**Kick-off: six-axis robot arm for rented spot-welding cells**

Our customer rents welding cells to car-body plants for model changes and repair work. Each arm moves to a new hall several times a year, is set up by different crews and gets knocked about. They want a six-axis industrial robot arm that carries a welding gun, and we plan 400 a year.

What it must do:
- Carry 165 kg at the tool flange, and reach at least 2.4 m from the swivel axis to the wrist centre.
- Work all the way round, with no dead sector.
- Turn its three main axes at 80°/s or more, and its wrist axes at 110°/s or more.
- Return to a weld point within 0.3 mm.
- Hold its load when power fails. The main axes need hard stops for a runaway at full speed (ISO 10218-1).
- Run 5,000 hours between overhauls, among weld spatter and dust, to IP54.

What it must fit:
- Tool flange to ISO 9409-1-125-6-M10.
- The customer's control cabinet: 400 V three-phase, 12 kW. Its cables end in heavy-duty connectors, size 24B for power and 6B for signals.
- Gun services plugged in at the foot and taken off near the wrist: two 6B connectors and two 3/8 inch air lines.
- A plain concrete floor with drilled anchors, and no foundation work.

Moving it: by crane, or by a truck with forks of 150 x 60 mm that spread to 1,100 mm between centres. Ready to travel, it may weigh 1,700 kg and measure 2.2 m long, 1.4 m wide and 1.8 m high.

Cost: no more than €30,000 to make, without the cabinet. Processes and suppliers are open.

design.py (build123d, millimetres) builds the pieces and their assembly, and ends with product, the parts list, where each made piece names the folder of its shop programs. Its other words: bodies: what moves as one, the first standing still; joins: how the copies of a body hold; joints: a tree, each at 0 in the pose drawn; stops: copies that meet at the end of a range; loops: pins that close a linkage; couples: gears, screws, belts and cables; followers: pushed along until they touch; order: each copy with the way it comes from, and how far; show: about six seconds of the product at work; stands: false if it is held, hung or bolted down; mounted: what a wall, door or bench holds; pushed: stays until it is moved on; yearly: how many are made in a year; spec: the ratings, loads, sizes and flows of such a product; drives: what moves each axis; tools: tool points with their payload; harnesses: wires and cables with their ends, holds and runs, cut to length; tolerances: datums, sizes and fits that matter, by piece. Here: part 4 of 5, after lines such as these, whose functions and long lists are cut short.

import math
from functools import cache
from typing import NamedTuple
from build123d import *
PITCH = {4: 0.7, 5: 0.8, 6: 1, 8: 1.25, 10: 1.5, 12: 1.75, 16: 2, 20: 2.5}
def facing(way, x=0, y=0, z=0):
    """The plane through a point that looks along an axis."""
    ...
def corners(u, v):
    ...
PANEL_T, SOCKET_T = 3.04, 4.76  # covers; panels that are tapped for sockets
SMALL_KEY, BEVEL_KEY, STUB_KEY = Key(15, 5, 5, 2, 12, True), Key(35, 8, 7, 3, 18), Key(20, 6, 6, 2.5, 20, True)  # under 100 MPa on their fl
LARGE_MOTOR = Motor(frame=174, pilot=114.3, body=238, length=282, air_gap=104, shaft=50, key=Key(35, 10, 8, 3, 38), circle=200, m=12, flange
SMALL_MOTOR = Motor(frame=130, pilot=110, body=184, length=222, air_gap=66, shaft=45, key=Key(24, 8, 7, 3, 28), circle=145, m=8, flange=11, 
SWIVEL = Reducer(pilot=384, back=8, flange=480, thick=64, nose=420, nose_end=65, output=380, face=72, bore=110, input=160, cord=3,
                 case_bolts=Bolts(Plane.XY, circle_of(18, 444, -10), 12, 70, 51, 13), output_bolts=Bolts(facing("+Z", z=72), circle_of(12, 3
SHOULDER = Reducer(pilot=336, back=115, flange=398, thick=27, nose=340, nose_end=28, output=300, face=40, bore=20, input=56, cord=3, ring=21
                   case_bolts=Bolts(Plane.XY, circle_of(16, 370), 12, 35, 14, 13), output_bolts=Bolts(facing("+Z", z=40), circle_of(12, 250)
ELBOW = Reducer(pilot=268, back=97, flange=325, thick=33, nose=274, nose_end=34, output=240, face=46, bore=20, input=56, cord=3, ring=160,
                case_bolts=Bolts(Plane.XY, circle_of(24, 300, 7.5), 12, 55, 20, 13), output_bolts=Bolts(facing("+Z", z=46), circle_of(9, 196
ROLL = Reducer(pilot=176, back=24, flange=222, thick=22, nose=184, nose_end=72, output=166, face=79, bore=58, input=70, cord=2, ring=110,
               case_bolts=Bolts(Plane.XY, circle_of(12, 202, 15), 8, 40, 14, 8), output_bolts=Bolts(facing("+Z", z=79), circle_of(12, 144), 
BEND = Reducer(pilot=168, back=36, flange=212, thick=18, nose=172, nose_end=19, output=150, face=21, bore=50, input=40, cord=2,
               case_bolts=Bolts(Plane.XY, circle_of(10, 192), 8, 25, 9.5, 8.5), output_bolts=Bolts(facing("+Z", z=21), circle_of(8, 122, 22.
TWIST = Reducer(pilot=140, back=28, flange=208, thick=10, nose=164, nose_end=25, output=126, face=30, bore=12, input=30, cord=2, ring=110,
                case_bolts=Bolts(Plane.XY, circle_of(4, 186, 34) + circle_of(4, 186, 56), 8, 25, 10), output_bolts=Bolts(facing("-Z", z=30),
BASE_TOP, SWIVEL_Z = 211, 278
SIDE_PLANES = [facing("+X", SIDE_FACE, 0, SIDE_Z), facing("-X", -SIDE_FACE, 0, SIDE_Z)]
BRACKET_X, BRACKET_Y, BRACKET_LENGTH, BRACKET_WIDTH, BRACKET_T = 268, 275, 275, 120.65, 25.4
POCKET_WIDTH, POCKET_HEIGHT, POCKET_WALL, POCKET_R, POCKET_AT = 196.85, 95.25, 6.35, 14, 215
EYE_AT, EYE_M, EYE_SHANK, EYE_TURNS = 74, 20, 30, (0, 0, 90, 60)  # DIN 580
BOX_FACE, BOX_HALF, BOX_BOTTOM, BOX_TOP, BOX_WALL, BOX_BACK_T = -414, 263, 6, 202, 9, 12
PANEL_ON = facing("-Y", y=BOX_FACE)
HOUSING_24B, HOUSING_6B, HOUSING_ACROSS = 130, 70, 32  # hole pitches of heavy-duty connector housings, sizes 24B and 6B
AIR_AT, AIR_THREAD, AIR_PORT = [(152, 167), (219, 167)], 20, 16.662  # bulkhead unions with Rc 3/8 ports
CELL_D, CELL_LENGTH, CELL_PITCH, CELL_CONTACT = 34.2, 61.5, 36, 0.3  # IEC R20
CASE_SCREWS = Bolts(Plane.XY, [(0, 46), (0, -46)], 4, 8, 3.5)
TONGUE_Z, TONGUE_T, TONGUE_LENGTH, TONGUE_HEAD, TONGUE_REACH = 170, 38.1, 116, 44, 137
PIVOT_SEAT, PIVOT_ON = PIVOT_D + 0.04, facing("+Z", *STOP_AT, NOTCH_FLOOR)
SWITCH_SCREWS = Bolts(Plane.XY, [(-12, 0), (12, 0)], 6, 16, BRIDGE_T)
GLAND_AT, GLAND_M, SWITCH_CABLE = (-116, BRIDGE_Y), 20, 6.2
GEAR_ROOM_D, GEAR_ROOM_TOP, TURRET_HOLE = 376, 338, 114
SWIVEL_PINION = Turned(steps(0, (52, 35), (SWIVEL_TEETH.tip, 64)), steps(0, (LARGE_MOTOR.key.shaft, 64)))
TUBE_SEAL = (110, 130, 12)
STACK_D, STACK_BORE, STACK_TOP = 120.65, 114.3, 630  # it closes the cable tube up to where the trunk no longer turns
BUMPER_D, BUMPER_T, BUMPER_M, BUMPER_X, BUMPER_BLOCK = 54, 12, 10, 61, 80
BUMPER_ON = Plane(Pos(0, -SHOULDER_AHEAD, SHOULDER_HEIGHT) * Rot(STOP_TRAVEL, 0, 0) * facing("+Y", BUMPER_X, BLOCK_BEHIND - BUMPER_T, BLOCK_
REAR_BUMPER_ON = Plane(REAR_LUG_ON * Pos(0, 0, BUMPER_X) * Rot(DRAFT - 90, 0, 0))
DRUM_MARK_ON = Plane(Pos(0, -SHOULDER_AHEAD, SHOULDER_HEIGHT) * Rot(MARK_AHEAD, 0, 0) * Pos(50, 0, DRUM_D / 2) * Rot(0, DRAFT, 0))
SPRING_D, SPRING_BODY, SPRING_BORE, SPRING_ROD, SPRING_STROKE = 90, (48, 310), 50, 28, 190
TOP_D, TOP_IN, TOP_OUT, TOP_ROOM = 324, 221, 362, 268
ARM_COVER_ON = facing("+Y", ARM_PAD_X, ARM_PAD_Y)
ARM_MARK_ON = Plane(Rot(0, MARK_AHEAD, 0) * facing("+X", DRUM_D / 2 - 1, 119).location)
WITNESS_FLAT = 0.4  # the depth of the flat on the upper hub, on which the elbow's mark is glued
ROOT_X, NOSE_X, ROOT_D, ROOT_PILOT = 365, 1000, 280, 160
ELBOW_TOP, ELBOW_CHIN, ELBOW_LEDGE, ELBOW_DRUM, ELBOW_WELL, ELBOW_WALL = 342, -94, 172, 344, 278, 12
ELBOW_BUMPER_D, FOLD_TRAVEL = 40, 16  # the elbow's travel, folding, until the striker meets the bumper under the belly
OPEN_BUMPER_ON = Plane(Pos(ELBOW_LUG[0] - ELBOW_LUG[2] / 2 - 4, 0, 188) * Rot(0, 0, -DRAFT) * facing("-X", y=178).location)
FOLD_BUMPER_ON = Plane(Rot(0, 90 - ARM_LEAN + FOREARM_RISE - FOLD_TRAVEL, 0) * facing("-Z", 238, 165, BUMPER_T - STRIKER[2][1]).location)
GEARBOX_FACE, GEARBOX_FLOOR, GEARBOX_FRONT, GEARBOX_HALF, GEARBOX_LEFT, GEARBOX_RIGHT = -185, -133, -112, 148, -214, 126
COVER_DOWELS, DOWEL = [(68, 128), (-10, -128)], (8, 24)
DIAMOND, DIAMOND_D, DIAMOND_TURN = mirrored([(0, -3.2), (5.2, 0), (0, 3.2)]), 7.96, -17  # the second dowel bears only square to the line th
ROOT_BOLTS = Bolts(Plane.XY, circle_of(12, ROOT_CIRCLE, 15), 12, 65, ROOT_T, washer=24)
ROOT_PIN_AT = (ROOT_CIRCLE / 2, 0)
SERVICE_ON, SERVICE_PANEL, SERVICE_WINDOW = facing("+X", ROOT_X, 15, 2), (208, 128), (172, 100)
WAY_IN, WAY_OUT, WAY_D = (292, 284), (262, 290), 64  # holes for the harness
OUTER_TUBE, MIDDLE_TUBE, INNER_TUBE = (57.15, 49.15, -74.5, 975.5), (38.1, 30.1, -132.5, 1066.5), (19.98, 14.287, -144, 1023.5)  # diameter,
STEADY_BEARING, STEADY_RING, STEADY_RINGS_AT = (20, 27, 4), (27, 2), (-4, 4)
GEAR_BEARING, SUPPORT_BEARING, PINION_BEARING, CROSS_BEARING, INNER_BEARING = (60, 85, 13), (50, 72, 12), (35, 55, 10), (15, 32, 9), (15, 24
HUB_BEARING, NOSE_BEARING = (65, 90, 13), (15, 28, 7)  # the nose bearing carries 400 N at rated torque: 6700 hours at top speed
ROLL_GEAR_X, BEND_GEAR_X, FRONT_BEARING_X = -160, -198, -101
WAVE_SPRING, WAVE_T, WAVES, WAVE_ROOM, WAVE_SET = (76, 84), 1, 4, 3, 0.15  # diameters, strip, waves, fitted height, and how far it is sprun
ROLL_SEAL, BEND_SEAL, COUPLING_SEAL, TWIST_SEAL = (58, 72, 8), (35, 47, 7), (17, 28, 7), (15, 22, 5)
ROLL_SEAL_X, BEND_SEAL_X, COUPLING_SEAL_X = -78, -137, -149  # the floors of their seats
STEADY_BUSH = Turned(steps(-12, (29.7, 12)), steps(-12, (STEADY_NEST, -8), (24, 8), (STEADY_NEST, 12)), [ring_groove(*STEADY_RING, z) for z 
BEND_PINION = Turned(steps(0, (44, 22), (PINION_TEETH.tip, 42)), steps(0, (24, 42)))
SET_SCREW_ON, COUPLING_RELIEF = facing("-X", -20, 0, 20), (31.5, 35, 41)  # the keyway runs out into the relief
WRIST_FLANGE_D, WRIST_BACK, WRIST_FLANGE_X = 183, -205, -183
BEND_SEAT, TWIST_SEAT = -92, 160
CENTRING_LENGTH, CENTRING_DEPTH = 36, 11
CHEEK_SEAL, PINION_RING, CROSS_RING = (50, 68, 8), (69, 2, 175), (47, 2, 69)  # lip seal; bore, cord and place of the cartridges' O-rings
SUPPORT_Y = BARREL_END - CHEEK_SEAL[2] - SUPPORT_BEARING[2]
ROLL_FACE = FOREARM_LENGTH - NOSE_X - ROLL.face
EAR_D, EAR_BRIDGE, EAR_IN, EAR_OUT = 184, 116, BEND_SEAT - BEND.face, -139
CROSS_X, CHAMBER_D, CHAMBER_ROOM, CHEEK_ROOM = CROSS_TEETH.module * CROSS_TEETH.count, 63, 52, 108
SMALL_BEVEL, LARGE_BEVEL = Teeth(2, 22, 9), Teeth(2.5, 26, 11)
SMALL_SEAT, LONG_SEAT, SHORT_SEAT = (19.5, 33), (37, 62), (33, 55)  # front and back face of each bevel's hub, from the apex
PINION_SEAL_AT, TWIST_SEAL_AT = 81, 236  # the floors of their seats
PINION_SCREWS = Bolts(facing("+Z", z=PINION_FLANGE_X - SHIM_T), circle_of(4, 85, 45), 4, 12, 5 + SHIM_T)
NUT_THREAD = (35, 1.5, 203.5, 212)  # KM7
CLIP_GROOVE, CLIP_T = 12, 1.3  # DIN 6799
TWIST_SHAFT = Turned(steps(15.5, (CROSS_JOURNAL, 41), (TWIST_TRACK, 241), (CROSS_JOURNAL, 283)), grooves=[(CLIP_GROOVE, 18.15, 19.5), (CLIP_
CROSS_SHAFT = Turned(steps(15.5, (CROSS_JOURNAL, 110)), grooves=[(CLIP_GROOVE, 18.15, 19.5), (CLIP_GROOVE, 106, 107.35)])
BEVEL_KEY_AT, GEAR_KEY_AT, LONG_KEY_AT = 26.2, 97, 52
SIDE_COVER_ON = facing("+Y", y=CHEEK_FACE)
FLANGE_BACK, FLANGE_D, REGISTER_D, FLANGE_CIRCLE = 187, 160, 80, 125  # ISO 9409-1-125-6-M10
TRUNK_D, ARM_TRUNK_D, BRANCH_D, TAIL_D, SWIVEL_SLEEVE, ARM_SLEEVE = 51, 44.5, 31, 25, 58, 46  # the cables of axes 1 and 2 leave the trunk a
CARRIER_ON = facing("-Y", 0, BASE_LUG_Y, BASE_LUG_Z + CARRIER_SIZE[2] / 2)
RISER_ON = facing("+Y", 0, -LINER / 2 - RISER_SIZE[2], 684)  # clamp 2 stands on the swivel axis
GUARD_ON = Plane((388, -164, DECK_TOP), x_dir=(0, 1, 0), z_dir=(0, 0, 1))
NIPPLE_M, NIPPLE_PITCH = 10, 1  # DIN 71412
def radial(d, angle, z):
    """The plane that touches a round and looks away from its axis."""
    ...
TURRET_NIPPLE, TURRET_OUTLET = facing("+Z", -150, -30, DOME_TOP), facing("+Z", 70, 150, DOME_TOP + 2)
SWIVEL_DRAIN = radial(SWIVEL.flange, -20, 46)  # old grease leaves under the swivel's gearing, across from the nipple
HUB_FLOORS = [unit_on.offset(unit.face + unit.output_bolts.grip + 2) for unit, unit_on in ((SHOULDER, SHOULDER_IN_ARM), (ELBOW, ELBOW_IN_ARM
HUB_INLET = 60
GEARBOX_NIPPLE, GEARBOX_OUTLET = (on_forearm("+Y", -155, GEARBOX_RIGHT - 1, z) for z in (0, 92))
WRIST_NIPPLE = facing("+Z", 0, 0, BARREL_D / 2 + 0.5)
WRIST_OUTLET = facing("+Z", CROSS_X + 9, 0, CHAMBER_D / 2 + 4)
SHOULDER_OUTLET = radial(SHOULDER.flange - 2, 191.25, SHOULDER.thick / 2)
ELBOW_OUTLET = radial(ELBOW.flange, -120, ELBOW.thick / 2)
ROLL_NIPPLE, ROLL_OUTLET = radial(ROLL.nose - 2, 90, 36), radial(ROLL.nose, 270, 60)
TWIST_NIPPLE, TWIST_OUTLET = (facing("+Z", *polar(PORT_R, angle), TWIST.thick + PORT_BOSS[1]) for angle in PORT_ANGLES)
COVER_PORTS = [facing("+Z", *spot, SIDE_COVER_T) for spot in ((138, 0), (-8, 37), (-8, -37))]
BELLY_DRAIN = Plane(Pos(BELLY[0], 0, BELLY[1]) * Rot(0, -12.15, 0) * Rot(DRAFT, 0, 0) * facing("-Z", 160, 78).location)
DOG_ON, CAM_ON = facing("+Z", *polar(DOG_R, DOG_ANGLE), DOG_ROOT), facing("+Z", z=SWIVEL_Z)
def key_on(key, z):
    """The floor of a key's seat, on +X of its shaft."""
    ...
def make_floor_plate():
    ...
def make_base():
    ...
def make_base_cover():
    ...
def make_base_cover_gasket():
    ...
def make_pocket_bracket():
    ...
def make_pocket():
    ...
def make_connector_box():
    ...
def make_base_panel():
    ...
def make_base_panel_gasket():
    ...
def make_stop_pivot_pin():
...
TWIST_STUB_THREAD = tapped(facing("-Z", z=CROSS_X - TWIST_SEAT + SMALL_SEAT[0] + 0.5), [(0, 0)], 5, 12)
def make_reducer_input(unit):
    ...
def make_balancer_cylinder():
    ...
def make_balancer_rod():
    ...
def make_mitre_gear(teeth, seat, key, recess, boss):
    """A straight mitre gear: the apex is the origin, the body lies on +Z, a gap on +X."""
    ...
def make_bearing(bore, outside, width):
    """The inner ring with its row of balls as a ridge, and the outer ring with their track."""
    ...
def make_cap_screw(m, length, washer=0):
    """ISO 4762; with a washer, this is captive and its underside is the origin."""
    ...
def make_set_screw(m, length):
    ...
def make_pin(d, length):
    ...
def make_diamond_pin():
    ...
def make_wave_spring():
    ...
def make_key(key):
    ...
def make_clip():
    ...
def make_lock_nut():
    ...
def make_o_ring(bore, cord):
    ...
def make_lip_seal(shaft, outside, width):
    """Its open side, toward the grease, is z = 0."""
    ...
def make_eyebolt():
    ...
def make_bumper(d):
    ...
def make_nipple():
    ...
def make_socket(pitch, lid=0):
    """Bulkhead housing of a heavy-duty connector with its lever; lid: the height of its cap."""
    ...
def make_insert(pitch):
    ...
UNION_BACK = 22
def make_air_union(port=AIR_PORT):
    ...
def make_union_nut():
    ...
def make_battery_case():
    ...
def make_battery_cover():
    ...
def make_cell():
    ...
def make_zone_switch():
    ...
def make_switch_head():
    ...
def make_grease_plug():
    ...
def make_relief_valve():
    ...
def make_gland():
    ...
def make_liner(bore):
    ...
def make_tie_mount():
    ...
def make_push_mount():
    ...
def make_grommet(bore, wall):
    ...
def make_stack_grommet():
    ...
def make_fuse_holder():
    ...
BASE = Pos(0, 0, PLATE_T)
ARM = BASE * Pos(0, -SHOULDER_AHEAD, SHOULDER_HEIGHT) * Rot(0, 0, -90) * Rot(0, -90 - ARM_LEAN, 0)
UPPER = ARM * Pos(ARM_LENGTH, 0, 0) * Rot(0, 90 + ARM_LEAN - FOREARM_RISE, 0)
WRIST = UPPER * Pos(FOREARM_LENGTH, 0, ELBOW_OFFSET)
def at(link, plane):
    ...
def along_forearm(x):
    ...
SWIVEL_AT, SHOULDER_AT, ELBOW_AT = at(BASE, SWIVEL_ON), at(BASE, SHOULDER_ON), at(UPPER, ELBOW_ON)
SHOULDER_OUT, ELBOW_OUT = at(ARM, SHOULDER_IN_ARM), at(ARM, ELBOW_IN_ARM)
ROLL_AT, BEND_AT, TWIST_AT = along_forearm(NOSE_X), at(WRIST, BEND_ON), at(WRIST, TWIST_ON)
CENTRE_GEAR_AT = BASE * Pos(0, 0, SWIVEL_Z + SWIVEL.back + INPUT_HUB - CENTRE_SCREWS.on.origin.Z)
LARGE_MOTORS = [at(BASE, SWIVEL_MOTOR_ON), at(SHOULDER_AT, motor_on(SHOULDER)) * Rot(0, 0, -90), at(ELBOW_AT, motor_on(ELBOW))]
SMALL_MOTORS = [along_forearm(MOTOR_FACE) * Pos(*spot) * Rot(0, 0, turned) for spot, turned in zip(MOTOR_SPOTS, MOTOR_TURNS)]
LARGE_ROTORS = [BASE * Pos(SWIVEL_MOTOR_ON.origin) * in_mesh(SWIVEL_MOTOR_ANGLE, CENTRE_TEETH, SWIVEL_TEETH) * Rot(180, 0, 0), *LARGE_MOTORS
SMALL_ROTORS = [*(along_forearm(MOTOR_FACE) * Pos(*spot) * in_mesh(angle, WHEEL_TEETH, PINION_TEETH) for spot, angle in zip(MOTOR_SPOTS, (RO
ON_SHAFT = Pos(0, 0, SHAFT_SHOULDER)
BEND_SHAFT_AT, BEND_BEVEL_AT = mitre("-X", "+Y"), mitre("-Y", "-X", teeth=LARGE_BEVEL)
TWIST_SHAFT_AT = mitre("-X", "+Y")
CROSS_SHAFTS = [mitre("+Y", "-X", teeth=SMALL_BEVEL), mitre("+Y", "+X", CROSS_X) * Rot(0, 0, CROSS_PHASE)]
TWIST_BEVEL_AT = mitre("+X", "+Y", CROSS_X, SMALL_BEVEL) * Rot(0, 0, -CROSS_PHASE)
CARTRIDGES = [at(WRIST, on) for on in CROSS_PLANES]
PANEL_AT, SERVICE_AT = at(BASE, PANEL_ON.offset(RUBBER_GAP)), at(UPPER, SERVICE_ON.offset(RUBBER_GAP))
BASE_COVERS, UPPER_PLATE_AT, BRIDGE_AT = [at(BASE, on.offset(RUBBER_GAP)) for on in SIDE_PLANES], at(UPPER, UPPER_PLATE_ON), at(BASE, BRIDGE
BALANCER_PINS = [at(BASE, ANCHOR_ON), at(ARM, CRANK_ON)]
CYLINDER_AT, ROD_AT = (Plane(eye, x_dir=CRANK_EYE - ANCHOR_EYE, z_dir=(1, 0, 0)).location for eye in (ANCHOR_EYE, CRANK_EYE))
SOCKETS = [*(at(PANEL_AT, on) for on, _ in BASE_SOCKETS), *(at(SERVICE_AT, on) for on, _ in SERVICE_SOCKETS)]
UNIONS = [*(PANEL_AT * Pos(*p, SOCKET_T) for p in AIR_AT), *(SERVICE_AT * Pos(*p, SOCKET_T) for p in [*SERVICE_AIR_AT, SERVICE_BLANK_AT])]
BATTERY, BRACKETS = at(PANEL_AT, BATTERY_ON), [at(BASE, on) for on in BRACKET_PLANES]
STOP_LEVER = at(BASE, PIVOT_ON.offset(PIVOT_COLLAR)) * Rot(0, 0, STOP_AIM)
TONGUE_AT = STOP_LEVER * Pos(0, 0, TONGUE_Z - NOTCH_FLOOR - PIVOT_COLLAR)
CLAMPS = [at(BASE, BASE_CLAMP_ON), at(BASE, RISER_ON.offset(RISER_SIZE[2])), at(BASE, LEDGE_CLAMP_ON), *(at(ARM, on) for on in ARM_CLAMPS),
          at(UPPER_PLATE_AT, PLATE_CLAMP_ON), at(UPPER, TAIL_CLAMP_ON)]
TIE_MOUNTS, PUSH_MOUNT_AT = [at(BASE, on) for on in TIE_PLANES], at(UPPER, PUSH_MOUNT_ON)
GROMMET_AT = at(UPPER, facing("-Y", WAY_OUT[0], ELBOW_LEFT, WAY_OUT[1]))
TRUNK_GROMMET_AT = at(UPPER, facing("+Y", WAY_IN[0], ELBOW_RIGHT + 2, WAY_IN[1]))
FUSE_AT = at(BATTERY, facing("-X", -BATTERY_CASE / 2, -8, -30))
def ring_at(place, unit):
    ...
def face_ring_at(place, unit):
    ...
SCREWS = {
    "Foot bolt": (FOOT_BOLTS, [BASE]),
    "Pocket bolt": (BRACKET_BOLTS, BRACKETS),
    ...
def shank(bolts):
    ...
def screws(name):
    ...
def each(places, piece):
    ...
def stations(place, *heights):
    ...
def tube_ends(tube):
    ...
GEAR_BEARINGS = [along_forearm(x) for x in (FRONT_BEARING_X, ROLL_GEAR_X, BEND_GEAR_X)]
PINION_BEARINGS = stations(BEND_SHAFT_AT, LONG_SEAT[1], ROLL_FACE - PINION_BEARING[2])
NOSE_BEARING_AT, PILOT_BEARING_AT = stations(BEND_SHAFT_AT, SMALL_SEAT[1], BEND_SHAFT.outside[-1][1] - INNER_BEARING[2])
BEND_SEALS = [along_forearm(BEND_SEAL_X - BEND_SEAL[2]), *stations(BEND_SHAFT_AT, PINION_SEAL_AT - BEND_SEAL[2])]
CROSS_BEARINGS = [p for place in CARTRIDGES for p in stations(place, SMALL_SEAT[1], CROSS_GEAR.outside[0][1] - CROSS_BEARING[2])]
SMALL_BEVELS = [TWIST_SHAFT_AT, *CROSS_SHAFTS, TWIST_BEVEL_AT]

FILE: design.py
CLIPS = [*(p * Pos(0, 0, SMALL_SEAT[0] - CLIP_T) for p in SMALL_BEVELS[:3]), TWIST_SHAFT_AT * Pos(0, 0, TWIST_SHAFT.grooves[1][1]), *(p * Pos(0, 0, CROSS_SHAFT.grooves[1][1]) for p in CROSS_SHAFTS)]
SMALL_KEYS = [*(at(p, key_on(SMALL_KEY, BEVEL_KEY_AT)) for p in SMALL_BEVELS[:3]), *(at(p, key_on(SMALL_KEY, GEAR_KEY_AT)) for p in CROSS_SHAFTS)]
BEVEL_KEY_PLACE, SET_SCREW_AT = at(BEND_SHAFT_AT, key_on(BEVEL_KEY, LONG_KEY_AT)), at(SMALL_ROTORS[2] * ON_SHAFT, SET_SCREW_ON)
END_SCREWS = [*(p * ON_SHAFT * Pos(0, 0, BEND_PINION.outside[-1][1]) for p in SMALL_ROTORS[:2]), BEND_BEVEL_AT * Pos(0, 0, SHORT_SEAT[0]) * Rot(180, 0, 0)]
NIPPLES = [at(BASE, TURRET_NIPPLE), *(at(ARM, on) * Pos(0, HUB_INLET) for on in HUB_FLOORS), at(UPPER, GEARBOX_NIPPLE), at(WRIST, WRIST_NIPPLE), at(ROLL_AT, ROLL_NIPPLE), at(TWIST_AT, TWIST_NIPPLE)]
GREASE_PLUGS = [at(SHOULDER_AT, SHOULDER_OUTLET), at(BASE, TURRET_OUTLET)]
TAPER_PLUGS = [*(at(ARM, on) * Pos(0, -HUB_INLET) for on in HUB_FLOORS), at(ELBOW_AT, ELBOW_OUTLET), at(ROLL_AT, ROLL_OUTLET), at(UPPER, BELLY_DRAIN),
               *(at(at(WRIST, SIDE_COVER_ON), on) for on in COVER_PORTS), at(TWIST_AT, TWIST_OUTLET), at(SWIVEL_AT, SWIVEL_DRAIN)]
STEADY_AT = along_forearm(sum(INNER_TUBE[2:]) / 2)
STEADY_BEARINGS = stations(STEADY_AT, STEADY_BUSH.inside[0][1], STEADY_BUSH.inside[-2][1])
CELLS = [BATTERY * Pos(*p, CASE_SCREWS.grip - CELL_CONTACT - CELL_LENGTH / 2) * Rot(180 * k, 0, 0) * Pos(0, 0, -CELL_LENGTH / 2) for k, p in enumerate(corners(CELL_PITCH / 2, CELL_PITCH / 2))]
ELBOW_BUMPERS = [at(UPPER, OPEN_BUMPER_ON), at(UPPER, FOLD_BUMPER_ON)]
MARKS = [at(BASE, DRUM_MARK_ON), at(ARM, ARM_MARK_ON)]
# Pairs across swivel, elbow, roll, bend and twist. All marks are glued on in line once the robot has been measured in
WITNESSES = [at(BASE, radial(480.7, 150, 203)) * Rot(0, 12, 0), at(SWIVEL_AT, radial(SWIVEL.flange, -150, 56)),
             at(ELBOW_OUT, radial(TOP_D - 2 * WITNESS_FLAT, 0, 44)), at(ELBOW_OUT, radial(ELBOW.flange, 0, 25)),
             at(ROLL_AT, radial(ROLL.nose, 150, 64)), at(ROLL_AT, radial(WRIST_FLANGE_D, 150, 83)),
             at(BEND_AT, radial(BEND.flange, 126, 10)), at(BEND_AT, radial(EAR_D, 126, 29)),
             at(TWIST_AT, radial(TWIST.nose, 180, 18)), at(TWIST_AT, radial(FLANGE_D, 180, 35))]

if __name__ == "__main__":
    gear_rings, pinion_rings, inner_rings, cross_rings, support_rings, steady_rings = (make_bearing(*size) for size in (GEAR_BEARING, PINION_BEARING, INNER_BEARING, CROSS_BEARING, SUPPORT_BEARING, STEADY_BEARING))
    hub_rings, nose_rings = make_bearing(*HUB_BEARING), make_bearing(*NOSE_BEARING)
    support_at = CARTRIDGES[0] * Pos(0, 0, SUPPORT_Y)
    assembly = Compound(children=[
        Location() * make_floor_plate(),  # Floor plate-1
        BASE * make_base(),  # Base-1
        *each(BASE_COVERS, make_base_cover()),  # Base cover
        *each([at(BASE, on) for on in SIDE_PLANES], make_base_cover_gasket()),  # Base cover gasket
        *each(BRACKETS, make_pocket_bracket()),  # Pocket bracket
        *each([p * Pos(POCKET_AT, 0, BRACKET_T + POCKET_HEIGHT / 2) for p in BRACKETS], make_pocket()),  # Forklift pocket
        *each([p * Pos(EYE_AT, 0, BRACKET_T) * Rot(0, 0, a) for p, a in zip(BRACKETS, EYE_TURNS)], make_eyebolt()),  # Eyebolt
        BASE * make_connector_box(),  # Connector box-1
        PANEL_AT * make_base_panel(),  # Base panel-1
        at(BASE, PANEL_ON) * make_base_panel_gasket(),  # Base panel gasket-1
        SOCKETS[0] * make_socket(HOUSING_24B),  # Power socket-1
        SOCKETS[0] * make_insert(HOUSING_24B),  # Power insert-1
        SOCKETS[1] * make_socket(HOUSING_6B),  # Signal socket-1
        *each(SOCKETS[2:], make_socket(HOUSING_6B, lid=9)),  # Tool socket
        SOCKETS[1] * make_insert(HOUSING_6B),  # Signal insert-1
        *each(SOCKETS[2:], make_insert(HOUSING_6B)),  # Tool insert
        *each(UNIONS[:4], make_air_union()),  # Air union
        UNIONS[4] * make_air_union(port=0),  # Blanking plug-1
        *each([p * Pos(0, 0, -SOCKET_T - 5) for p in UNIONS], make_union_nut()),  # Union nut
        BATTERY * make_battery_case(),  # Battery case-1
        BATTERY * make_battery_cover(),  # Battery cover-1
        FUSE_AT * make_fuse_holder(),  # Battery fuse-1
        *each(CELLS, make_cell()),  # Cell
        at(BASE, PIVOT_ON) * make_stop_pivot_pin(),  # Stop pivot pin-1
        STOP_LEVER * make_stop_hub(),  # Stop hub-1
        TONGUE_AT * make_stop_tongue(),  # Stop tongue-1
        TONGUE_AT * Pos(0, 0, TONGUE_T) * make_stop_rib(),  # Stop rib-1
        BRIDGE_AT * make_stop_bridge(),  # Stop bridge-1
        at(BRIDGE_AT, SWITCH_ON) * make_zone_switch(),  # Zone switch-1
        at(BRIDGE_AT, SWITCH_ON) * make_switch_head(),  # Zone switch head-1
        BASE * Pos(*GLAND_AT, BOX_TOP) * make_gland(),  # Cable gland-1
        SWIVEL_AT * make_reducer_case(SWIVEL),  # Swivel reducer case-1
        SWIVEL_AT * make_reducer_output(SWIVEL),  # Swivel reducer output-1
        SWIVEL_AT * make_reducer_input(SWIVEL),  # Swivel reducer input-1
        ring_at(SWIVEL_AT, SWIVEL) * make_o_ring(SWIVEL.pilot + 3, SWIVEL.cord),  # Swivel O-ring-1
        BASE * Pos(0, 0, SWIVEL_Z - SWIVEL.face) * make_cable_tube(),  # Cable tube-1
        CENTRE_GEAR_AT * make_centre_gear(),  # Centre gear-1
        BASE * make_turret(),  # Turret-1
        BASE * Pos(0, 0, GEAR_ROOM_TOP) * make_lip_seal(*TUBE_SEAL),  # Tube seal-1
        BASE * make_cable_stack(),  # Cable stack-1
        BASE * Pos(0, 0, STACK_TOP) * make_stack_grommet(),  # Stack grommet-1
        at(BASE, DOG_ON) * make_stop_dog(),  # Stop dog-1
        at(BASE, CAM_ON) * make_zone_cam(),  # Zone cam-1
        *each([at(BASE, BUMPER_ON), at(BASE, REAR_BUMPER_ON)], make_bumper(BUMPER_D)),  # Shoulder bumper
        *each(ELBOW_BUMPERS, make_bumper(ELBOW_BUMPER_D)),  # Elbow bumper
        *each(MARKS, make_zero_mark()),  # Zero mark
        *each(WITNESSES, make_witness_plate()),  # Witness plate
        *each(LARGE_MOTORS, make_stator(LARGE_MOTOR)),  # Large motor stator
        *each(LARGE_ROTORS, make_rotor(LARGE_MOTOR)),  # Large motor rotor
        *each(LARGE_MOTORS, make_brake(LARGE_MOTOR)),  # Large motor brake
        *each(LARGE_MOTORS, make_encoder(LARGE_MOTOR)),  # Large motor encoder
        *each([p * Pos(0, 0, -0.39 * MOTOR_RING[1]) for p in LARGE_MOTORS + SMALL_MOTORS], make_o_ring(*MOTOR_RING)),  # Motor O-ring
        LARGE_ROTORS[0] * ON_SHAFT * make_swivel_pinion(),  # Swivel pinion-1
        LARGE_ROTORS[0] * ON_SHAFT * Pos(0, 0, SWIVEL_PINION.outside[-1][1]) * make_cap_screw(8, 35, 46),  # Large end screw-1
        SHOULDER_AT * make_reducer_case(SHOULDER),  # Shoulder reducer case-1
        SHOULDER_OUT * make_reducer_output(SHOULDER),  # Shoulder reducer output-1
        LARGE_ROTORS[1] * Pos(0, 0, SHOULDER.back) * make_reducer_input(SHOULDER),  # Shoulder reducer input-1
        ring_at(SHOULDER_AT, SHOULDER) * make_o_ring(SHOULDER.pilot + 3, SHOULDER.cord),  # Shoulder O-ring-1
        face_ring_at(SHOULDER_OUT, SHOULDER) * make_o_ring(SHOULDER.ring, SHOULDER.cord),  # Shoulder output O-ring-1
        ARM * make_lower_arm(),  # Lower arm-1
        at(ARM, ARM_COVER_ON) * make_arm_cover(),  # Arm cover-1
        *each(BALANCER_PINS, make_balancer_pin()),  # Balancer pin
        *each([at(p, PIN_END) for p in BALANCER_PINS], make_cap_screw(8, 18, 46)),  # Balancer end screw
        CYLINDER_AT * make_balancer_cylinder(),  # Balancer cylinder-1
        ROD_AT * make_balancer_rod(),  # Balancer rod-1
        ELBOW_AT * make_reducer_case(ELBOW),  # Elbow reducer case-1
        ELBOW_OUT * make_reducer_output(ELBOW),  # Elbow reducer output-1
        LARGE_ROTORS[2] * Pos(0, 0, ELBOW.back) * make_reducer_input(ELBOW),  # Elbow reducer input-1
        ring_at(ELBOW_AT, ELBOW) * make_o_ring(ELBOW.pilot + 3, ELBOW.cord),  # Elbow O-ring-1
        face_ring_at(ELBOW_OUT, ELBOW) * make_o_ring(ELBOW.ring, ELBOW.cord),  # Elbow output O-ring-1
        UPPER * make_elbow_housing(),  # Elbow housing-1
        SERVICE_AT * make_service_panel(),  # Service panel-1
        at(UPPER, SERVICE_ON) * make_service_panel_gasket(),  # Service panel gasket-1
        UPPER_PLATE_AT * make_upper_plate(),  # Upper plate-1
        along_forearm(ROOT_X) * make_forearm(),  # Forearm-1
        along_forearm(ROOT_X) * Pos(*ROOT_PIN_AT, DOWEL[1] / 2) * Rot(180, 0, 90) * make_diamond_pin(),  # Root diamond pin-1
        along_forearm(GEARBOX_FACE) * make_gear_cover(),  # Gear cover-1
        along_forearm(GEARBOX_FACE) * make_gearbox_gasket(),  # Gearbox gasket-1
        along_forearm(GEARBOX_FACE) * Pos(*COVER_DOWELS[0], -DOWEL[1] / 2) * make_pin(*DOWEL),  # Cover dowel-1
        along_forearm(GEARBOX_FACE) * Pos(*COVER_DOWELS[1], -DOWEL[1] / 2) * Rot(0, 0, DIAMOND_TURN) * make_diamond_pin(),  # Cover diamond pin-1
        *each(SMALL_MOTORS, make_stator(SMALL_MOTOR)),  # Small motor stator
        *each(SMALL_ROTORS, make_rotor(SMALL_MOTOR)),  # Small motor rotor
        *each(SMALL_MOTORS, make_brake(SMALL_MOTOR)),  # Small motor brake
        *each(SMALL_MOTORS, make_encoder(SMALL_MOTOR)),  # Small motor encoder
        SMALL_ROTORS[0] * ON_SHAFT * make_roll_pinion(),  # Roll pinion-1
        SMALL_ROTORS[1] * ON_SHAFT * make_bend_pinion(),  # Bend pinion-1
        SMALL_ROTORS[2] * ON_SHAFT * make_coupling(),  # Coupling-1
        SET_SCREW_AT * make_set_screw(6, 8),  # Coupling set screw-1
        TWIST_BEVEL_AT * Pos(0, 0, SMALL_SEAT[0]) * Rot(180, 0, 0) * make_cap_screw(5, 10, 22),  # Bevel end screw-1
        *each(END_SCREWS, make_cap_screw(8, 18, 32)),  # Small end screw
        along_forearm(ROLL_GEAR_X) * make_roll_gear(),  # Roll gear-1
        along_forearm(BEND_GEAR_X) * make_bend_gear(),  # Bend gear-1
        *each(GEAR_BEARINGS, gear_rings[0]),  # Gear bearing inner
        *each(GEAR_BEARINGS, gear_rings[1]),  # Gear bearing outer
        along_forearm(GEARBOX_FLOOR) * hub_rings[0],  # Hub bearing inner-1
        along_forearm(GEARBOX_FLOOR) * hub_rings[1],  # Hub bearing outer-1
        along_forearm(BEND_GEAR_X - WAVE_ROOM) * make_wave_spring(),  # Wave spring-1
        along_forearm(ROLL_SEAL_X - ROLL_SEAL[2]) * make_lip_seal(*ROLL_SEAL),  # Roll seal-1
        *each(BEND_SEALS, make_lip_seal(*BEND_SEAL)),  # Bend seal
        along_forearm(COUPLING_SEAL_X - COUPLING_SEAL[2]) * make_lip_seal(*COUPLING_SEAL),  # Coupling seal-1
        BEND_SHAFT_AT * Pos(0, 0, TWIST_SEAL_AT) * make_lip_seal(*TWIST_SEAL),  # Twist seal-1
        at(UPPER, GEARBOX_OUTLET) * make_relief_valve(),  # Relief valve-1
        along_forearm(OUTER_TUBE[2]) * make_outer_drive_tube(),  # Outer drive tube-1
        along_forearm(MIDDLE_TUBE[2]) * make_middle_drive_tube(),  # Middle drive tube-1
        along_forearm(INNER_TUBE[2]) * make_inner_drive_tube(),  # Inner drive tube-1
        *each(tube_ends(OUTER_TUBE), make_outer_spline_sleeve()),  # Outer spline sleeve
        *each(tube_ends(MIDDLE_TUBE), make_middle_spline_sleeve()),  # Middle spline sleeve
        *each(tube_ends(INNER_TUBE), make_inner_spline_sleeve()),  # Inner spline sleeve
        STEADY_AT * make_steady_bush(),  # Steady bush-1
        *each(STEADY_BEARINGS, steady_rings[0]),  # Steady bearing inner
        *each(STEADY_BEARINGS, steady_rings[1]),  # Steady bearing outer
        *each(stations(STEADY_AT, *STEADY_RINGS_AT), make_o_ring(*STEADY_RING)),  # Steady O-ring
        ROLL_AT * make_reducer_case(ROLL),  # Roll reducer case-1
        ROLL_AT * make_reducer_output(ROLL),  # Roll reducer output-1
        ROLL_AT * make_reducer_input(ROLL),  # Roll reducer input-1
        ring_at(ROLL_AT, ROLL) * make_o_ring(ROLL.pilot + 3, ROLL.cord),  # Roll O-ring-1
        face_ring_at(ROLL_AT, ROLL) * make_o_ring(ROLL.ring, ROLL.cord),  # Roll output O-ring-1
        WRIST * make_wrist_body(),  # Wrist body-1
        BEND_SHAFT_AT * make_pinion_cartridge(),  # Pinion cartridge-1
        at(BEND_SHAFT_AT, PINION_SCREWS.on) * make_cartridge_shim(),  # Cartridge shim-1
        BEND_SHAFT_AT * make_bend_shaft(),  # Bend shaft-1
        TWIST_SHAFT_AT * make_twist_shaft(),  # Twist shaft-1
        TWIST_SHAFT_AT * make_pilot_spacer(),  # Pilot spacer-1
        *each(PINION_BEARINGS, pinion_rings[0]),  # Pinion bearing inner
        *each(PINION_BEARINGS, pinion_rings[1]),  # Pinion bearing outer
        NOSE_BEARING_AT * nose_rings[0],  # Nose bearing inner-1
        NOSE_BEARING_AT * nose_rings[1],  # Nose bearing outer-1
        PILOT_BEARING_AT * inner_rings[0],  # Pilot bearing inner-1
        PILOT_BEARING_AT * inner_rings[1],  # Pilot bearing outer-1
        BEND_SHAFT_AT * Pos(0, 0, ROLL_FACE) * make_lock_nut(),  # Lock nut-1
        BEVEL_KEY_PLACE * make_key(BEVEL_KEY),  # Large key-1
        BEND_SHAFT_AT * make_mitre_gear(LARGE_BEVEL, LONG_SEAT, BEVEL_KEY, 43, 41),  # Bend bevel pinion-1
        BEND_BEVEL_AT * make_mitre_gear(LARGE_BEVEL, SHORT_SEAT, STUB_KEY, 40, 32),  # Bend bevel gear-1
        *each(SMALL_BEVELS, make_mitre_gear(SMALL_BEVEL, SMALL_SEAT, SMALL_KEY, 24, 17.8)),  # Twist bevel gear
        *each(SMALL_KEYS, make_key(SMALL_KEY)),  # Small key
        *each(CLIPS, make_clip()),  # Shaft clip
        BEND_AT * make_reducer_case(BEND),  # Bend reducer case-1
        BEND_AT * make_reducer_output(BEND),  # Bend reducer output-1
        BEND_BEVEL_AT * Pos(0, 0, -BEND_SEAT) * make_reducer_input(BEND),  # Bend reducer input-1

        ring_at(BEND_AT, BEND) * make_o_ring(BEND.pilot + 3, BEND.cord),  # Bend O-ring-1
        support_at * support_rings[0],  # Support bearing inner-1
        support_at * support_rings[1],  # Support bearing outer-1
        support_at * Pos(0, 0, SUPPORT_BEARING[2]) * make_lip_seal(*CHEEK_SEAL),  # Cheek seal-1
        BEND_SHAFT_AT * Pos(0, 0, PINION_RING[2]) * make_o_ring(*PINION_RING[:2]),  # Pinion cartridge O-ring-1
        *each([p * Pos(0, 0, CROSS_RING[2]) for p in CARTRIDGES], make_o_ring(*CROSS_RING[:2])),  # Cross cartridge O-ring
        WRIST * make_bend_housing(),  # Bend housing-1
        BEND_AT * Pos(0, 0, BEND.face - CENTRING_DEPTH) * make_centring_pin(),  # Centring pin-1
        *each(CARTRIDGES, make_cross_cartridge()),  # Cross cartridge
        *each(CROSS_SHAFTS, make_cross_shaft()),  # Cross shaft
        *each(CROSS_SHAFTS, make_cross_gear()),  # Cross gear
        *each(CROSS_BEARINGS, cross_rings[0]),  # Cross bearing inner
        *each(CROSS_BEARINGS, cross_rings[1]),  # Cross bearing outer
        at(WRIST, SIDE_COVER_ON) * make_wrist_gasket(),  # Wrist gasket-1
        at(WRIST, SIDE_COVER_ON) * make_wrist_side_cover(),  # Wrist side cover-1
        TWIST_AT * make_reducer_case(TWIST),  # Twist reducer case-1
        TWIST_AT * make_reducer_output(TWIST),  # Twist reducer output-1
        TWIST_BEVEL_AT * Pos(0, 0, TWIST_SEAT - CROSS_X) * make_reducer_input(TWIST),  # Twist reducer input-1
        ring_at(TWIST_AT, TWIST) * make_o_ring(TWIST.pilot + 3, TWIST.cord),  # Twist O-ring-1
        face_ring_at(TWIST_AT, TWIST) * make_o_ring(TWIST.ring, TWIST.cord),  # Twist output O-ring-1
        at(WRIST, facing("+X", FLANGE_BACK)) * make_tool_flange(),  # Tool flange-1
        *each(GREASE_PLUGS, make_grease_plug()),  # Grease plug
        at(WRIST, WRIST_OUTLET) * make_set_screw(NIPPLE_M, 8),  # Wrist outlet screw-1
        *each(TAPER_PLUGS, make_set_screw(NIPPLE_M, 8)),  # Port screw
        *each(NIPPLES, make_nipple()),  # Grease nipple
        *each(CLAMPS, make_clamp_strap()),  # Clamp strap
        *each(CLAMPS[:2], make_liner(TRUNK_D)),  # Trunk clamp liner
        *each(CLAMPS[2:6], make_liner(ARM_TRUNK_D)),  # Arm clamp liner
        CLAMPS[6] * make_liner(TAIL_D),  # Tail clamp liner-1
        at(BASE, RISER_ON) * make_clamp_riser(),  # Clamp riser-1
        at(BASE, CARRIER_ON) * make_clamp_carrier(),  # Clamp carrier-1
        at(BASE, GUARD_ON) * make_cable_guard(),  # Cable guard-1
        *each(TIE_MOUNTS, make_tie_mount()),  # Tie mount
        PUSH_MOUNT_AT * make_push_mount(),  # Push mount-1
        GROMMET_AT * make_grommet(BRANCH_D, ELBOW_WALL),  # Harness grommet-1
        TRUNK_GROMMET_AT * make_grommet(ARM_SLEEVE, ELBOW_WALL + 2),  # Trunk grommet-1
        *screws("Foot bolt"),  # Foot bolt
        *screws("Pocket bolt"),  # Pocket bolt
        *screws("Base cover screw"),  # Base cover screw
        *screws("Box bolt"),  # Box bolt
        *screws("Box blanking screw"),  # Box blanking screw
        *screws("Base panel screw"),  # Base panel screw
        *screws("Power socket screw"),  # Power socket screw
        *screws("Socket screw"),  # Socket screw
        *screws("Battery case screw"),  # Battery case screw
        *screws("Battery cover screw"),  # Battery cover screw
        *screws("Bridge screw"),  # Bridge screw
        *screws("Switch screw"),  # Switch screw
        *screws("Dog bolt"),  # Dog bolt
        *screws("Cam bolt"),  # Cam bolt
        *screws("Centre gear screw"),  # Centre gear screw
        *screws("Swivel case bolt"),  # Swivel case bolt
        *screws("Swivel output bolt"),  # Swivel output bolt
        *screws("Shoulder case bolt"),  # Shoulder case bolt
        *screws("Shoulder output bolt"),  # Shoulder output bolt
        *screws("Elbow case bolt"),  # Elbow case bolt
        *screws("Elbow output bolt"),  # Elbow output bolt
        *screws("Roll case bolt"),  # Roll case bolt
        *screws("Roll output bolt"),  # Roll output bolt
        *screws("Bend case bolt"),  # Bend case bolt
        *screws("Bend output bolt"),  # Bend output bolt
        *screws("Twist case bolt"),  # Twist case bolt
        *screws("Twist output bolt"),  # Twist output bolt
        *screws("Large motor bolt"),  # Large motor bolt
        *screws("Small motor bolt"),  # Small motor bolt
        *screws("Arm cover screw"),  # Arm cover screw
        *screws("Hub blanking screw"),  # Hub blanking screw
        *screws("Arm blanking screw"),  # Arm blanking screw
        *screws("Gear cover bolt"),  # Gear cover bolt
        *screws("Root bolt"),  # Root bolt
        *screws("Service panel screw"),  # Service panel screw
        *screws("Upper plate screw"),  # Upper plate screw
        *screws("Cartridge screw"),  # Cartridge screw
        *screws("Pinion cartridge screw"),  # Pinion cartridge screw
        *screws("Side cover screw"),  # Side cover screw
        *screws("Clamp screw"),  # Clamp screw
        *screws("Riser screw"),  # Riser screw
        *screws("Carrier screw"),  # Carrier screw
        *screws("Guard screw"),  # Guard screw
        *screws("Earth screw"),  # Earth screw
        *screws("Tie mount screw"),  # Tie mount screw
    ])


# ---------------------------------------------------------------- the product: pieces

WHITE, BLACK, RED = "#dfe2de paint", "#1d1c20 paint", "#b8233c plastic"
IRON, ALUMINIUM, MILD, SHEET, TEMPERED, C45 = "ductile iron", "aluminium A356", "mild steel S235", "steel DC01", "alloy steel 42CrMo4", "steel C45"
PAINTED_OVER = ("Foot", "Base", "Box blanking", "Bridge", "Switch", "Cam", "Swivel case", "Roll output", "Bend output", "Arm", "Hub", "Root", "Service", "Upper", "Side", "Clamp", "Guard")
DRY_SCREWS = ("Battery", "Earth")  # all others are set in thread lock


def made(material, finish, *names):
    return {name: {"folder": name.lower().replace(" ", "_"), "material": material, "finish": finish} for name in names}


def bought(what, grams, finish="steel", material="steel", **more):
    return {"bought": what, "grams": grams, "finish": finish, "material": material, **more}


def female(holes):
    return [{"male": False, "d": h.tap, "pitch": h.pitch, "from": h.at, "to": h.at + h.along * h.tap_depth} for h in holes if h.tap]


def thread(male, d, pitch, end, start=0):
    return [{"male": male, "d": d, "pitch": pitch, "from": [0, 0, start], "to": [0, 0, end]}]


def o_ring(bore, cord):
    return {"bought": f"ORING {bore}x{cord}", "material": "rubber NBR"}


def motor_pieces(name, motor, what, grams):
    return {f"{name} stator": bought(what, grams[0], BLACK), f"{name} rotor": bought(what, grams[1], threads=female(shaft_end(motor))),
            f"{name} brake": bought(what, grams[2]), f"{name} encoder": bought(what, grams[3], RED, "PBT-GF30")}


def reducer_pieces(name, unit, what, grams, input_threads=()):
    return {f"{name} reducer case": bought(what, grams[0], "blackened steel", threads=female(case_threads(unit))),
            f"{name} reducer output": bought(what, grams[1], "blackened steel", threads=female([] if unit is TWIST else unit.output_bolts.threads())),
            f"{name} reducer input": bought(what, grams[2], threads=female(input_threads)),
            f"{name} O-ring": o_ring(unit.pilot + 3, unit.cord), **({f"{name} output O-ring": o_ring(unit.ring, unit.cord)} if unit.ring else {})}


def bearing_pieces(name, what, grams):
    return {f"{name} bearing inner": bought(what, 0.4 * grams), f"{name} bearing outer": bought(what, 0.6 * grams)}


def lip_seal(size, grams):
    return bought("radial lip seal {}x{}x{}".format(*size), grams, "black rubber", "rubber NBR")


BALANCER = f"pulling gas spring with rod ends, 18 kN shut, 25 kN at its stroke of {SPRING_STROKE} mm"
PIECES = {
    **made(IRON, WHITE, "Base", "Turret", "Lower arm", "Wrist body", "Bend housing", "Connector box"),
    **made(ALUMINIUM, WHITE, "Elbow housing", "Gear cover", "Forearm", "Wrist side cover"),
    **made(MILD, WHITE, "Floor plate", "Stop hub", "Stop bridge", "Zone cam", "Upper plate", "Base panel", "Service panel", "Cable guard", "Cable stack"),
    **made("structural steel S355", WHITE, "Stop tongue", "Stop rib", "Stop dog"),
    **made(MILD, BLACK, "Pocket bracket", "Forklift pocket"),
    **made(MILD, "steel", "Cable tube"),
    **made(SHEET, WHITE, "Base cover", "Arm cover", "Clamp strap"),
    **made("aluminium 6061-T6", WHITE, "Zero mark", "Clamp riser", "Clamp carrier"),
    **made("stainless steel 304", "stainless steel", "Witness plate", "Cartridge shim"),
    **made("case-hardening steel 16MnCr5", "steel", "Centre gear", "Swivel pinion", "Roll pinion", "Bend pinion", "Roll gear", "Bend gear", "Cross gear"),
    **made(TEMPERED, "steel", "Outer drive tube", "Middle drive tube", "Inner drive tube", "Coupling", "Bend shaft", "Twist shaft", "Cross shaft"),
    **made(TEMPERED, "steel", "Outer spline sleeve", "Middle spline sleeve", "Inner spline sleeve", "Balancer pin", "Stop pivot pin"),
    **made(C45, "steel", "Pinion cartridge", "Cross cartridge", "Steady bush", "Pilot spacer", "Centring pin"),
    **made(C45, "blackened steel", "Tool flange"),
    **made("card", "light grey card", "Gearbox gasket", "Wrist gasket"),  # oil-proof gasket paper
    **made("rubber NBR", "light grey rubber", "Base cover gasket", "Base panel gasket", "Service panel gasket"),
    **motor_pieces("Large motor", LARGE_MOTOR, "AC servo motor 174 mm, 400 V, 6 kW, 38 N m, 3000 rpm, with shaft seal, absolute encoder and brake 70 N m", (19500, 8500, 4200, 800)),  # torque at stall, and top speed
    **motor_pieces("Small motor", SMALL_MOTOR, "AC servo motor 130 mm, 400 V, 2.5 kW, 8 N m, 4000 rpm, with shaft seal, absolute encoder and brake 12 N m", (7000, 2300, 1700, 500)),
    "Motor O-ring": o_ring(*MOTOR_RING),
    "Pinion cartridge O-ring": o_ring(*PINION_RING[:2]),
    "Cross cartridge O-ring": o_ring(*CROSS_RING[:2]),
    "Steady O-ring": o_ring(*STEADY_RING),
    "Tube seal": lip_seal(TUBE_SEAL, 60),
    "Cheek seal": lip_seal(CHEEK_SEAL, 18),
    "Roll seal": lip_seal(ROLL_SEAL, 19),
    "Bend seal": lip_seal(BEND_SEAL, 8),
    "Coupling seal": lip_seal(COUPLING_SEAL, 4),
    "Twist seal": lip_seal(TWIST_SEAL, 2),
    **reducer_pieces("Swivel", SWIVEL, "hollow cycloidal reducer 40:1, 4200 N m, with main bearings and lip seal", (46000, 60000, 4000), INPUT_THREADS),
    **reducer_pieces("Shoulder", SHOULDER, "cycloidal reducer 200:1, 7000 N m, with main bearings, lip seal and motor flange", (47000, 57000, 1300)),
    **reducer_pieces("Elbow", ELBOW, "cycloidal reducer 180:1, 4900 N m, with main bearings, lip seal and motor flange", (29000, 31000, 1300)),
    **reducer_pieces("Roll", ROLL, "hollow cycloidal reducer 70:1, 980 N m, with main bearings and lip seals", (7500, 10000, 1100)),
    **reducer_pieces("Bend", BEND, "cycloidal reducer 70:1, 980 N m, with main bearings and lip seal", (4800, 5400, 600), STUB_THREAD),
    **reducer_pieces("Twist", TWIST, "cycloidal reducer 85:1, 490 N m, with main bearings and lip seal", (4100, 3200, 350), TWIST_STUB_THREAD),
    **bearing_pieces("Gear", "ball bearing 6912 60x85x13, open", 190),
    **bearing_pieces("Hub", "ball bearing 6913 65x90x13, open", 210),
    **bearing_pieces("Nose", "ball bearing 6902 15x28x7, open", 16),
    "Wave spring": bought(f"wave spring washer for bearings of {GEAR_BEARING[1]} mm, free height 5.1, 400 N at {WAVE_ROOM} mm", 8, material="spring steel", flexible=True),
    **bearing_pieces("Support", "ball bearing 6910-2RS C3 50x72x12", 130),
    **bearing_pieces("Pinion", "ball bearing 6907-2RS 35x55x10", 75),
    **bearing_pieces("Cross", "ball bearing 15x32x9, open", 30),  # the wrist's grease passes through them
    **bearing_pieces("Pilot", "ball bearing 15x24x5, sealed", 7),
    **bearing_pieces("Steady", "ball bearing 6704-2RS 20x27x4", 6),
    "Balancer cylinder": bought(BALANCER, 9000, WHITE),
    "Balancer rod": bought(BALANCER, 2900, "blackened steel"),
    "Bend bevel pinion": bought("hardened mitre gear, module 2.5, 26 teeth, bore 35", 330),
    "Bend bevel gear": bought("hardened mitre gear, module 2.5, 26 teeth, bore 20", 300),
    "Twist bevel gear": bought("hardened mitre gear, module 2, 22 teeth, bore 15", 90),
    "Large key": bought("parallel key DIN 6885 A 8x7x18", 7),
    "Small key": bought("parallel key DIN 6885 B 5x5x12", 2),
    "Shaft clip": {"bought": f"DIN6799 {CLIP_GROOVE}"},
    "Lock nut": bought("bearing nut KM7 M35x1.5, thread lock", 55, threads=thread(False, *NUT_THREAD[:2], 8)),
    "Large end screw": bought("cap screw M8x35 with captive washer 46, thread lock", 52, threads=thread(True, 8, PITCH[8], -35)),
    "Balancer end screw": bought("cap screw M8x18 with captive washer 46, thread lock", 45, "blackened steel", threads=thread(True, 8, PITCH[8], -18)),
    "Small end screw": bought("cap screw M8x18 with captive washer 32, thread lock", 28, threads=thread(True, 8, PITCH[8], -18)),
    "Bevel end screw": bought("cap screw M5x10 with captive washer 22, thread lock", 10, threads=thread(True, 5, PITCH[5], -10)),
    "Coupling set screw": {"bought": "ISO4026 M6x8 thread lock"},
    "Cover dowel": {"bought": "ISO2338 {}x{}".format(*DOWEL)},
    **dict.fromkeys(("Cover diamond pin", "Root diamond pin"), bought("hardened diamond locating pin {}x{}".format(*DOWEL), 8)),
    "Eyebolt": bought("eyebolt DIN 580 M20", 450, "blackened steel", threads=thread(True, EYE_M, PITCH[EYE_M], -EYE_SHANK)),
    "Shoulder bumper": bought("rubber buffer 54x12 on a steel stud M10", 90, "black rubber", "rubber NR", threads=thread(True, BUMPER_M, PITCH[BUMPER_M], -15)),
    "Elbow bumper": bought("rubber buffer 40x12 on a steel stud M10", 55, "black rubber", "rubber NR", threads=thread(True, BUMPER_M, PITCH[BUMPER_M], -15)),
    "Grease nipple": bought("grease nipple DIN 71412 A M10x1", 8, "brass", "brass", threads=thread(True, NIPPLE_M, NIPPLE_PITCH, -7)),
    "Grease plug": bought("grease outlet plug M10x1", 25, "brass", "brass", threads=thread(True, NIPPLE_M, NIPPLE_PITCH, -7)),
    "Relief valve": bought("gearbox relief valve M10x1, opens at 0.1 bar", 20, "brass", "brass", threads=thread(True, NIPPLE_M, NIPPLE_PITCH, -7)),
    **dict.fromkeys(("Wrist outlet screw", "Port screw"),
                    bought("taper thread plug DIN 906 M10x1, sealed with thread lock", 3, threads=thread(True, NIPPLE_M, NIPPLE_PITCH, -8))),
    "Power socket": bought("heavy-duty connector 24B, 500 V, 40 A power and 10 A brake contacts, seven earth terminals on its PE contact", 190, "#55585e paint", "aluminium"),
    "Power insert": bought("heavy-duty connector 24B, 500 V, 40 A power and 10 A brake contacts, seven earth terminals on its PE contact", 150, "#8d8672 plastic", "PC"),
    "Signal socket": bought("heavy-duty connector 6B, 55 signal contacts", 110, "#55585e paint", "aluminium"),
    "Signal insert": bought("heavy-duty connector 6B, 55 signal contacts", 60, "#8d8672 plastic", "PC"),
    "Tool socket": bought("heavy-duty connector 6B with protective cap", 140, "#7d828c paint", "aluminium"),
    "Tool insert": bought("heavy-duty connector 6B with protective cap", 60, "#8d8672 plastic", "PC"),
    "Air union": bought("bulkhead union M20x1.5 with Rc 3/8 port, for 14 mm hose", 75, "brass", "brass", threads=thread(True, AIR_THREAD, 1.5, -UNION_BACK) + thread(False, AIR_PORT, 1.337, 3, 13)),
    "Blanking plug": bought("blanking plug M20x1.5", 45, WHITE, "brass", threads=thread(True, AIR_THREAD, 1.5, -12)),
    "Union nut": bought("lock nut M20x1.5", 8, "brass", "brass", threads=thread(False, AIR_THREAD, 1.5, 5)),
    "Battery case": bought("panel battery case for four D cells, with spring contacts", 160, "black plastic", "ABS"),
    "Battery cover": bought("battery case cover with contact bridges", 70, "black plastic", "ABS"),
    "Battery fuse": bought("self-adhesive covered holder with fuse 5x20, 0.5 A", 5, "black plastic", "PA6"),
    "Cell": bought("alkaline cell LR20 1.5 V", 140),
    "Zone switch": bought("inductive proximity switch 24 V, range 10 mm", 110, "black plastic", "PBT-GF30", threads=female(SWITCH_SCREWS.threads())),
    "Zone switch head": bought("inductive proximity switch 24 V, range 10 mm", 60, WHITE, "PBT-GF30"),
    "Cable gland": bought("cable gland M20x1.5", 20, "black plastic", "PA6", threads=thread(True, GLAND_M, 1.5, -9)),
    "Trunk clamp liner": bought(f"slit rubber clamp insert {TRUNK_D}", 100, "black rubber", "rubber NBR"),
    "Arm clamp liner": bought(f"slit rubber clamp insert {ARM_TRUNK_D}", 120, "black rubber", "rubber NBR"),
    "Stack grommet": bought(f"slit cable grommet 114/{SWIVEL_SLEEVE + 1}", 70, "black rubber", "rubber NBR"),
    "Harness grommet": bought(f"slit cable grommet {WAY_D}/{BRANCH_D}", 50, "black rubber", "rubber NBR"),
    "Trunk grommet": bought(f"slit cable grommet {WAY_D}/{ARM_SLEEVE}", 25, "black rubber", "rubber NBR"),
    "Tie mount": bought("screw-on cable tie mount", 3, "black plastic", "PA6"),
    "Push mount": bought("push-in cable tie mount", 2, "black plastic", "PA6"),
    "Tail clamp liner": bought(f"slit rubber clamp insert {TAIL_D}", 150, "black rubber", "rubber NBR"),
    **{name: {"bought": f"ISO4762 M{bolts.m}x{bolts.length}" + ("" if name.startswith(DRY_SCREWS) else " thread lock"), "finish": WHITE if name.startswith(PAINTED_OVER) else "blackened steel"} for name, (bolts, _) in SCREWS.items()},
    "Root bolt": bought(f"cap screw M{ROOT_BOLTS.m}x{ROOT_BOLTS.length} with hardened captive washer {ROOT_BOLTS.washer}, thread lock", 78, WHITE,
                        threads=thread(True, ROOT_BOLTS.m, PITCH[ROOT_BOLTS.m], -shank(ROOT_BOLTS))),
}


# ---------------------------------------------------------------- the product: what moves

def copies(name, *numbers):
    return [f"{name}-{n}" for n in numbers]


def one(*names):
    return [f"{name}-1" for name in names]


def set_of(name, *which):
    """The screws of a kind: all of them, or those of some of its places, counted from 1."""
    bolts, frames = SCREWS[name]
    return [f"{name}-{(k - 1) * len(bolts.points) + n + 1}" for k in which or range(1, len(frames) + 1) for n in range(len(bolts.points))]


def motor_case(size, n):
    return [f"{size} motor {part}-{n}" for part in ("stator", "brake", "encoder")]


def motor_ring(size, n):
    return copies("Motor O-ring", n + 3 * (size == "Small"))


def mounted_motor(size, n):
    return motor_case(size, n) + motor_ring(size, n) + set_of(f"{size} motor bolt", n)


def liner(n):
    return [*copies("Trunk clamp liner", 1, 2), *copies("Arm clamp liner", 1, 2, 3, 4), "Tail clamp liner-1"][n - 1]


def clamp_screws(n):
    return set_of("Riser screw") if n == 2 else set_of("Clamp screw", max(n - 1, 1))


def clamp(n):
    return [liner(n), f"Clamp strap-{n}", *clamp_screws(n)]


def case_side(name):
    return one(f"{name} reducer case", f"{name} O-ring") + set_of(f"{name} case bolt")


def output_side(name):
    return one(f"{name} reducer output") + set_of(f"{name} output bolt")


def welded_tube(name):
    return [f"{name} drive tube-1", *copies(f"{name} spline sleeve", 1, 2)]


def cross_train(n):
    return [f"Cross shaft-{n}", f"Cross gear-{n}", f"Twist bevel gear-{n + 1}", *copies("Small key", n + 1, n + 3), *copies("Shaft clip", n + 1, n + 4), *copies("Cross bearing inner", 2 * n - 1, 2 * n)]


BODIES = {
    "base": one("Floor plate", "Base"),
    "stop lever": one("Stop hub", "Stop tongue", "Stop rib"),
    "turret": [*one("Turret", "Tube seal", "Stop dog", "Zone cam", "Shoulder bumper", "Zero mark", "Grease nipple", "Grease plug", "Clamp riser", "Cable guard"), *case_side("Swivel"), *case_side("Shoulder"),
               *mounted_motor("Large", 1), *mounted_motor("Large", 2), *clamp(2), *clamp(3), *set_of("Dog bolt"), *set_of("Cam bolt"), *set_of("Guard screw"),
               *copies("Tie mount", 1, 2), *set_of("Tie mount screw"), "Shoulder bumper-2", "Grease plug-2", "Port screw-10", "Witness plate-2",
               *one("Cable stack", "Stack grommet", "Balancer pin", "Balancer end screw")],
    "balancer": one("Balancer cylinder"),
    "balancer rod": one("Balancer rod"),
    "centre gear": one("Centre gear", "Swivel reducer input") + set_of("Centre gear screw"),
    "swivel rotor": one("Large motor rotor", "Swivel pinion", "Large end screw"),
    "shoulder rotor": ["Large motor rotor-2", "Shoulder reducer input-1"],
    "lower arm": [*one("Lower arm", "Arm cover", "Shoulder output O-ring", "Elbow output O-ring"), *output_side("Shoulder"), *output_side("Elbow"), *clamp(4), *clamp(5), *copies("Grease nipple", 2, 3), *copies("Port screw", 1, 2),
                  *set_of("Arm cover screw"), *set_of("Hub blanking screw"), "Arm blanking screw-1", "Balancer pin-2", "Balancer end screw-2", "Zero mark-2", "Witness plate-3"],
    "forearm": [*one("Elbow housing", "Forearm", "Gear cover", "Gearbox gasket", "Service panel", "Service panel gasket", "Upper plate", "Blanking plug", "Harness grommet", "Trunk grommet", "Push mount"),
                *one("Relief valve", "Root diamond pin", "Hub bearing outer", "Wave spring", "Roll seal"),
                *copies("Grease nipple", 4, 6), *copies("Port screw", 3, 4, 5), *copies("Elbow bumper", 1, 2), *copies("Witness plate", 4, 5),
                *case_side("Elbow"), *case_side("Roll"), *mounted_motor("Large", 3), *(c for n in (1, 2, 3) for c in mounted_motor("Small", n)), *clamp(6), *clamp(7),
                *one("Cover dowel", "Cover diamond pin"), *copies("Gear bearing outer", 1, 3), *copies("Tool socket", 3, 4), *copies("Tool insert", 3, 4), *copies("Air union", 3, 4), *copies("Union nut", 3, 4, 5),
                *set_of("Socket screw", 4, 5), *set_of("Gear cover bolt"), *set_of("Root bolt"), *set_of("Service panel screw"), *set_of("Upper plate screw")],
    "elbow rotor": ["Large motor rotor-3", "Elbow reducer input-1"],
    "roll rotor": one("Small motor rotor", "Roll pinion", "Small end screw"),
    "roll drive": [*one("Roll gear", "Roll reducer input", "Gear bearing inner", "Hub bearing inner", "Bend seal"), *welded_tube("Outer"), "Gear bearing outer-2"],
    "bend rotor": ["Small motor rotor-2", "Bend pinion-1", "Small end screw-2"],
    "wrist": [*one("Wrist body", "Pinion cartridge", "Pinion cartridge O-ring", "Support bearing outer", "Cheek seal", "Roll output O-ring"), "Grease nipple-5", *output_side("Roll"), *case_side("Bend"), *copies("Pinion bearing outer", 1, 2),
              "Cartridge shim-1", "Bend seal-2", *set_of("Pinion cartridge screw"), *copies("Witness plate", 6, 7)],
    "bend drive": [*one("Bend gear", "Steady bush", "Bend shaft", "Bend bevel pinion", "Large key", "Lock nut"), *copies("Gear bearing inner", 2, 3), *copies("Pinion bearing inner", 1, 2),
                   *one("Nose bearing outer", "Pilot bearing outer", "Coupling seal", "Twist seal"), *welded_tube("Middle"), *copies("Steady bearing outer", 1, 2), *copies("Steady O-ring", 1, 2)],
    "bend input": [*one("Bend reducer input", "Bend bevel gear"), "Small end screw-3"],
    "twist drive": [*one("Twist shaft", "Pilot spacer", "Coupling", "Coupling set screw", "Twist bevel gear", "Small key"), "Small motor rotor-3", *copies("Shaft clip", 1, 4), *one("Nose bearing inner", "Pilot bearing inner"),
                    *welded_tube("Inner"), *copies("Steady bearing inner", 1, 2)],
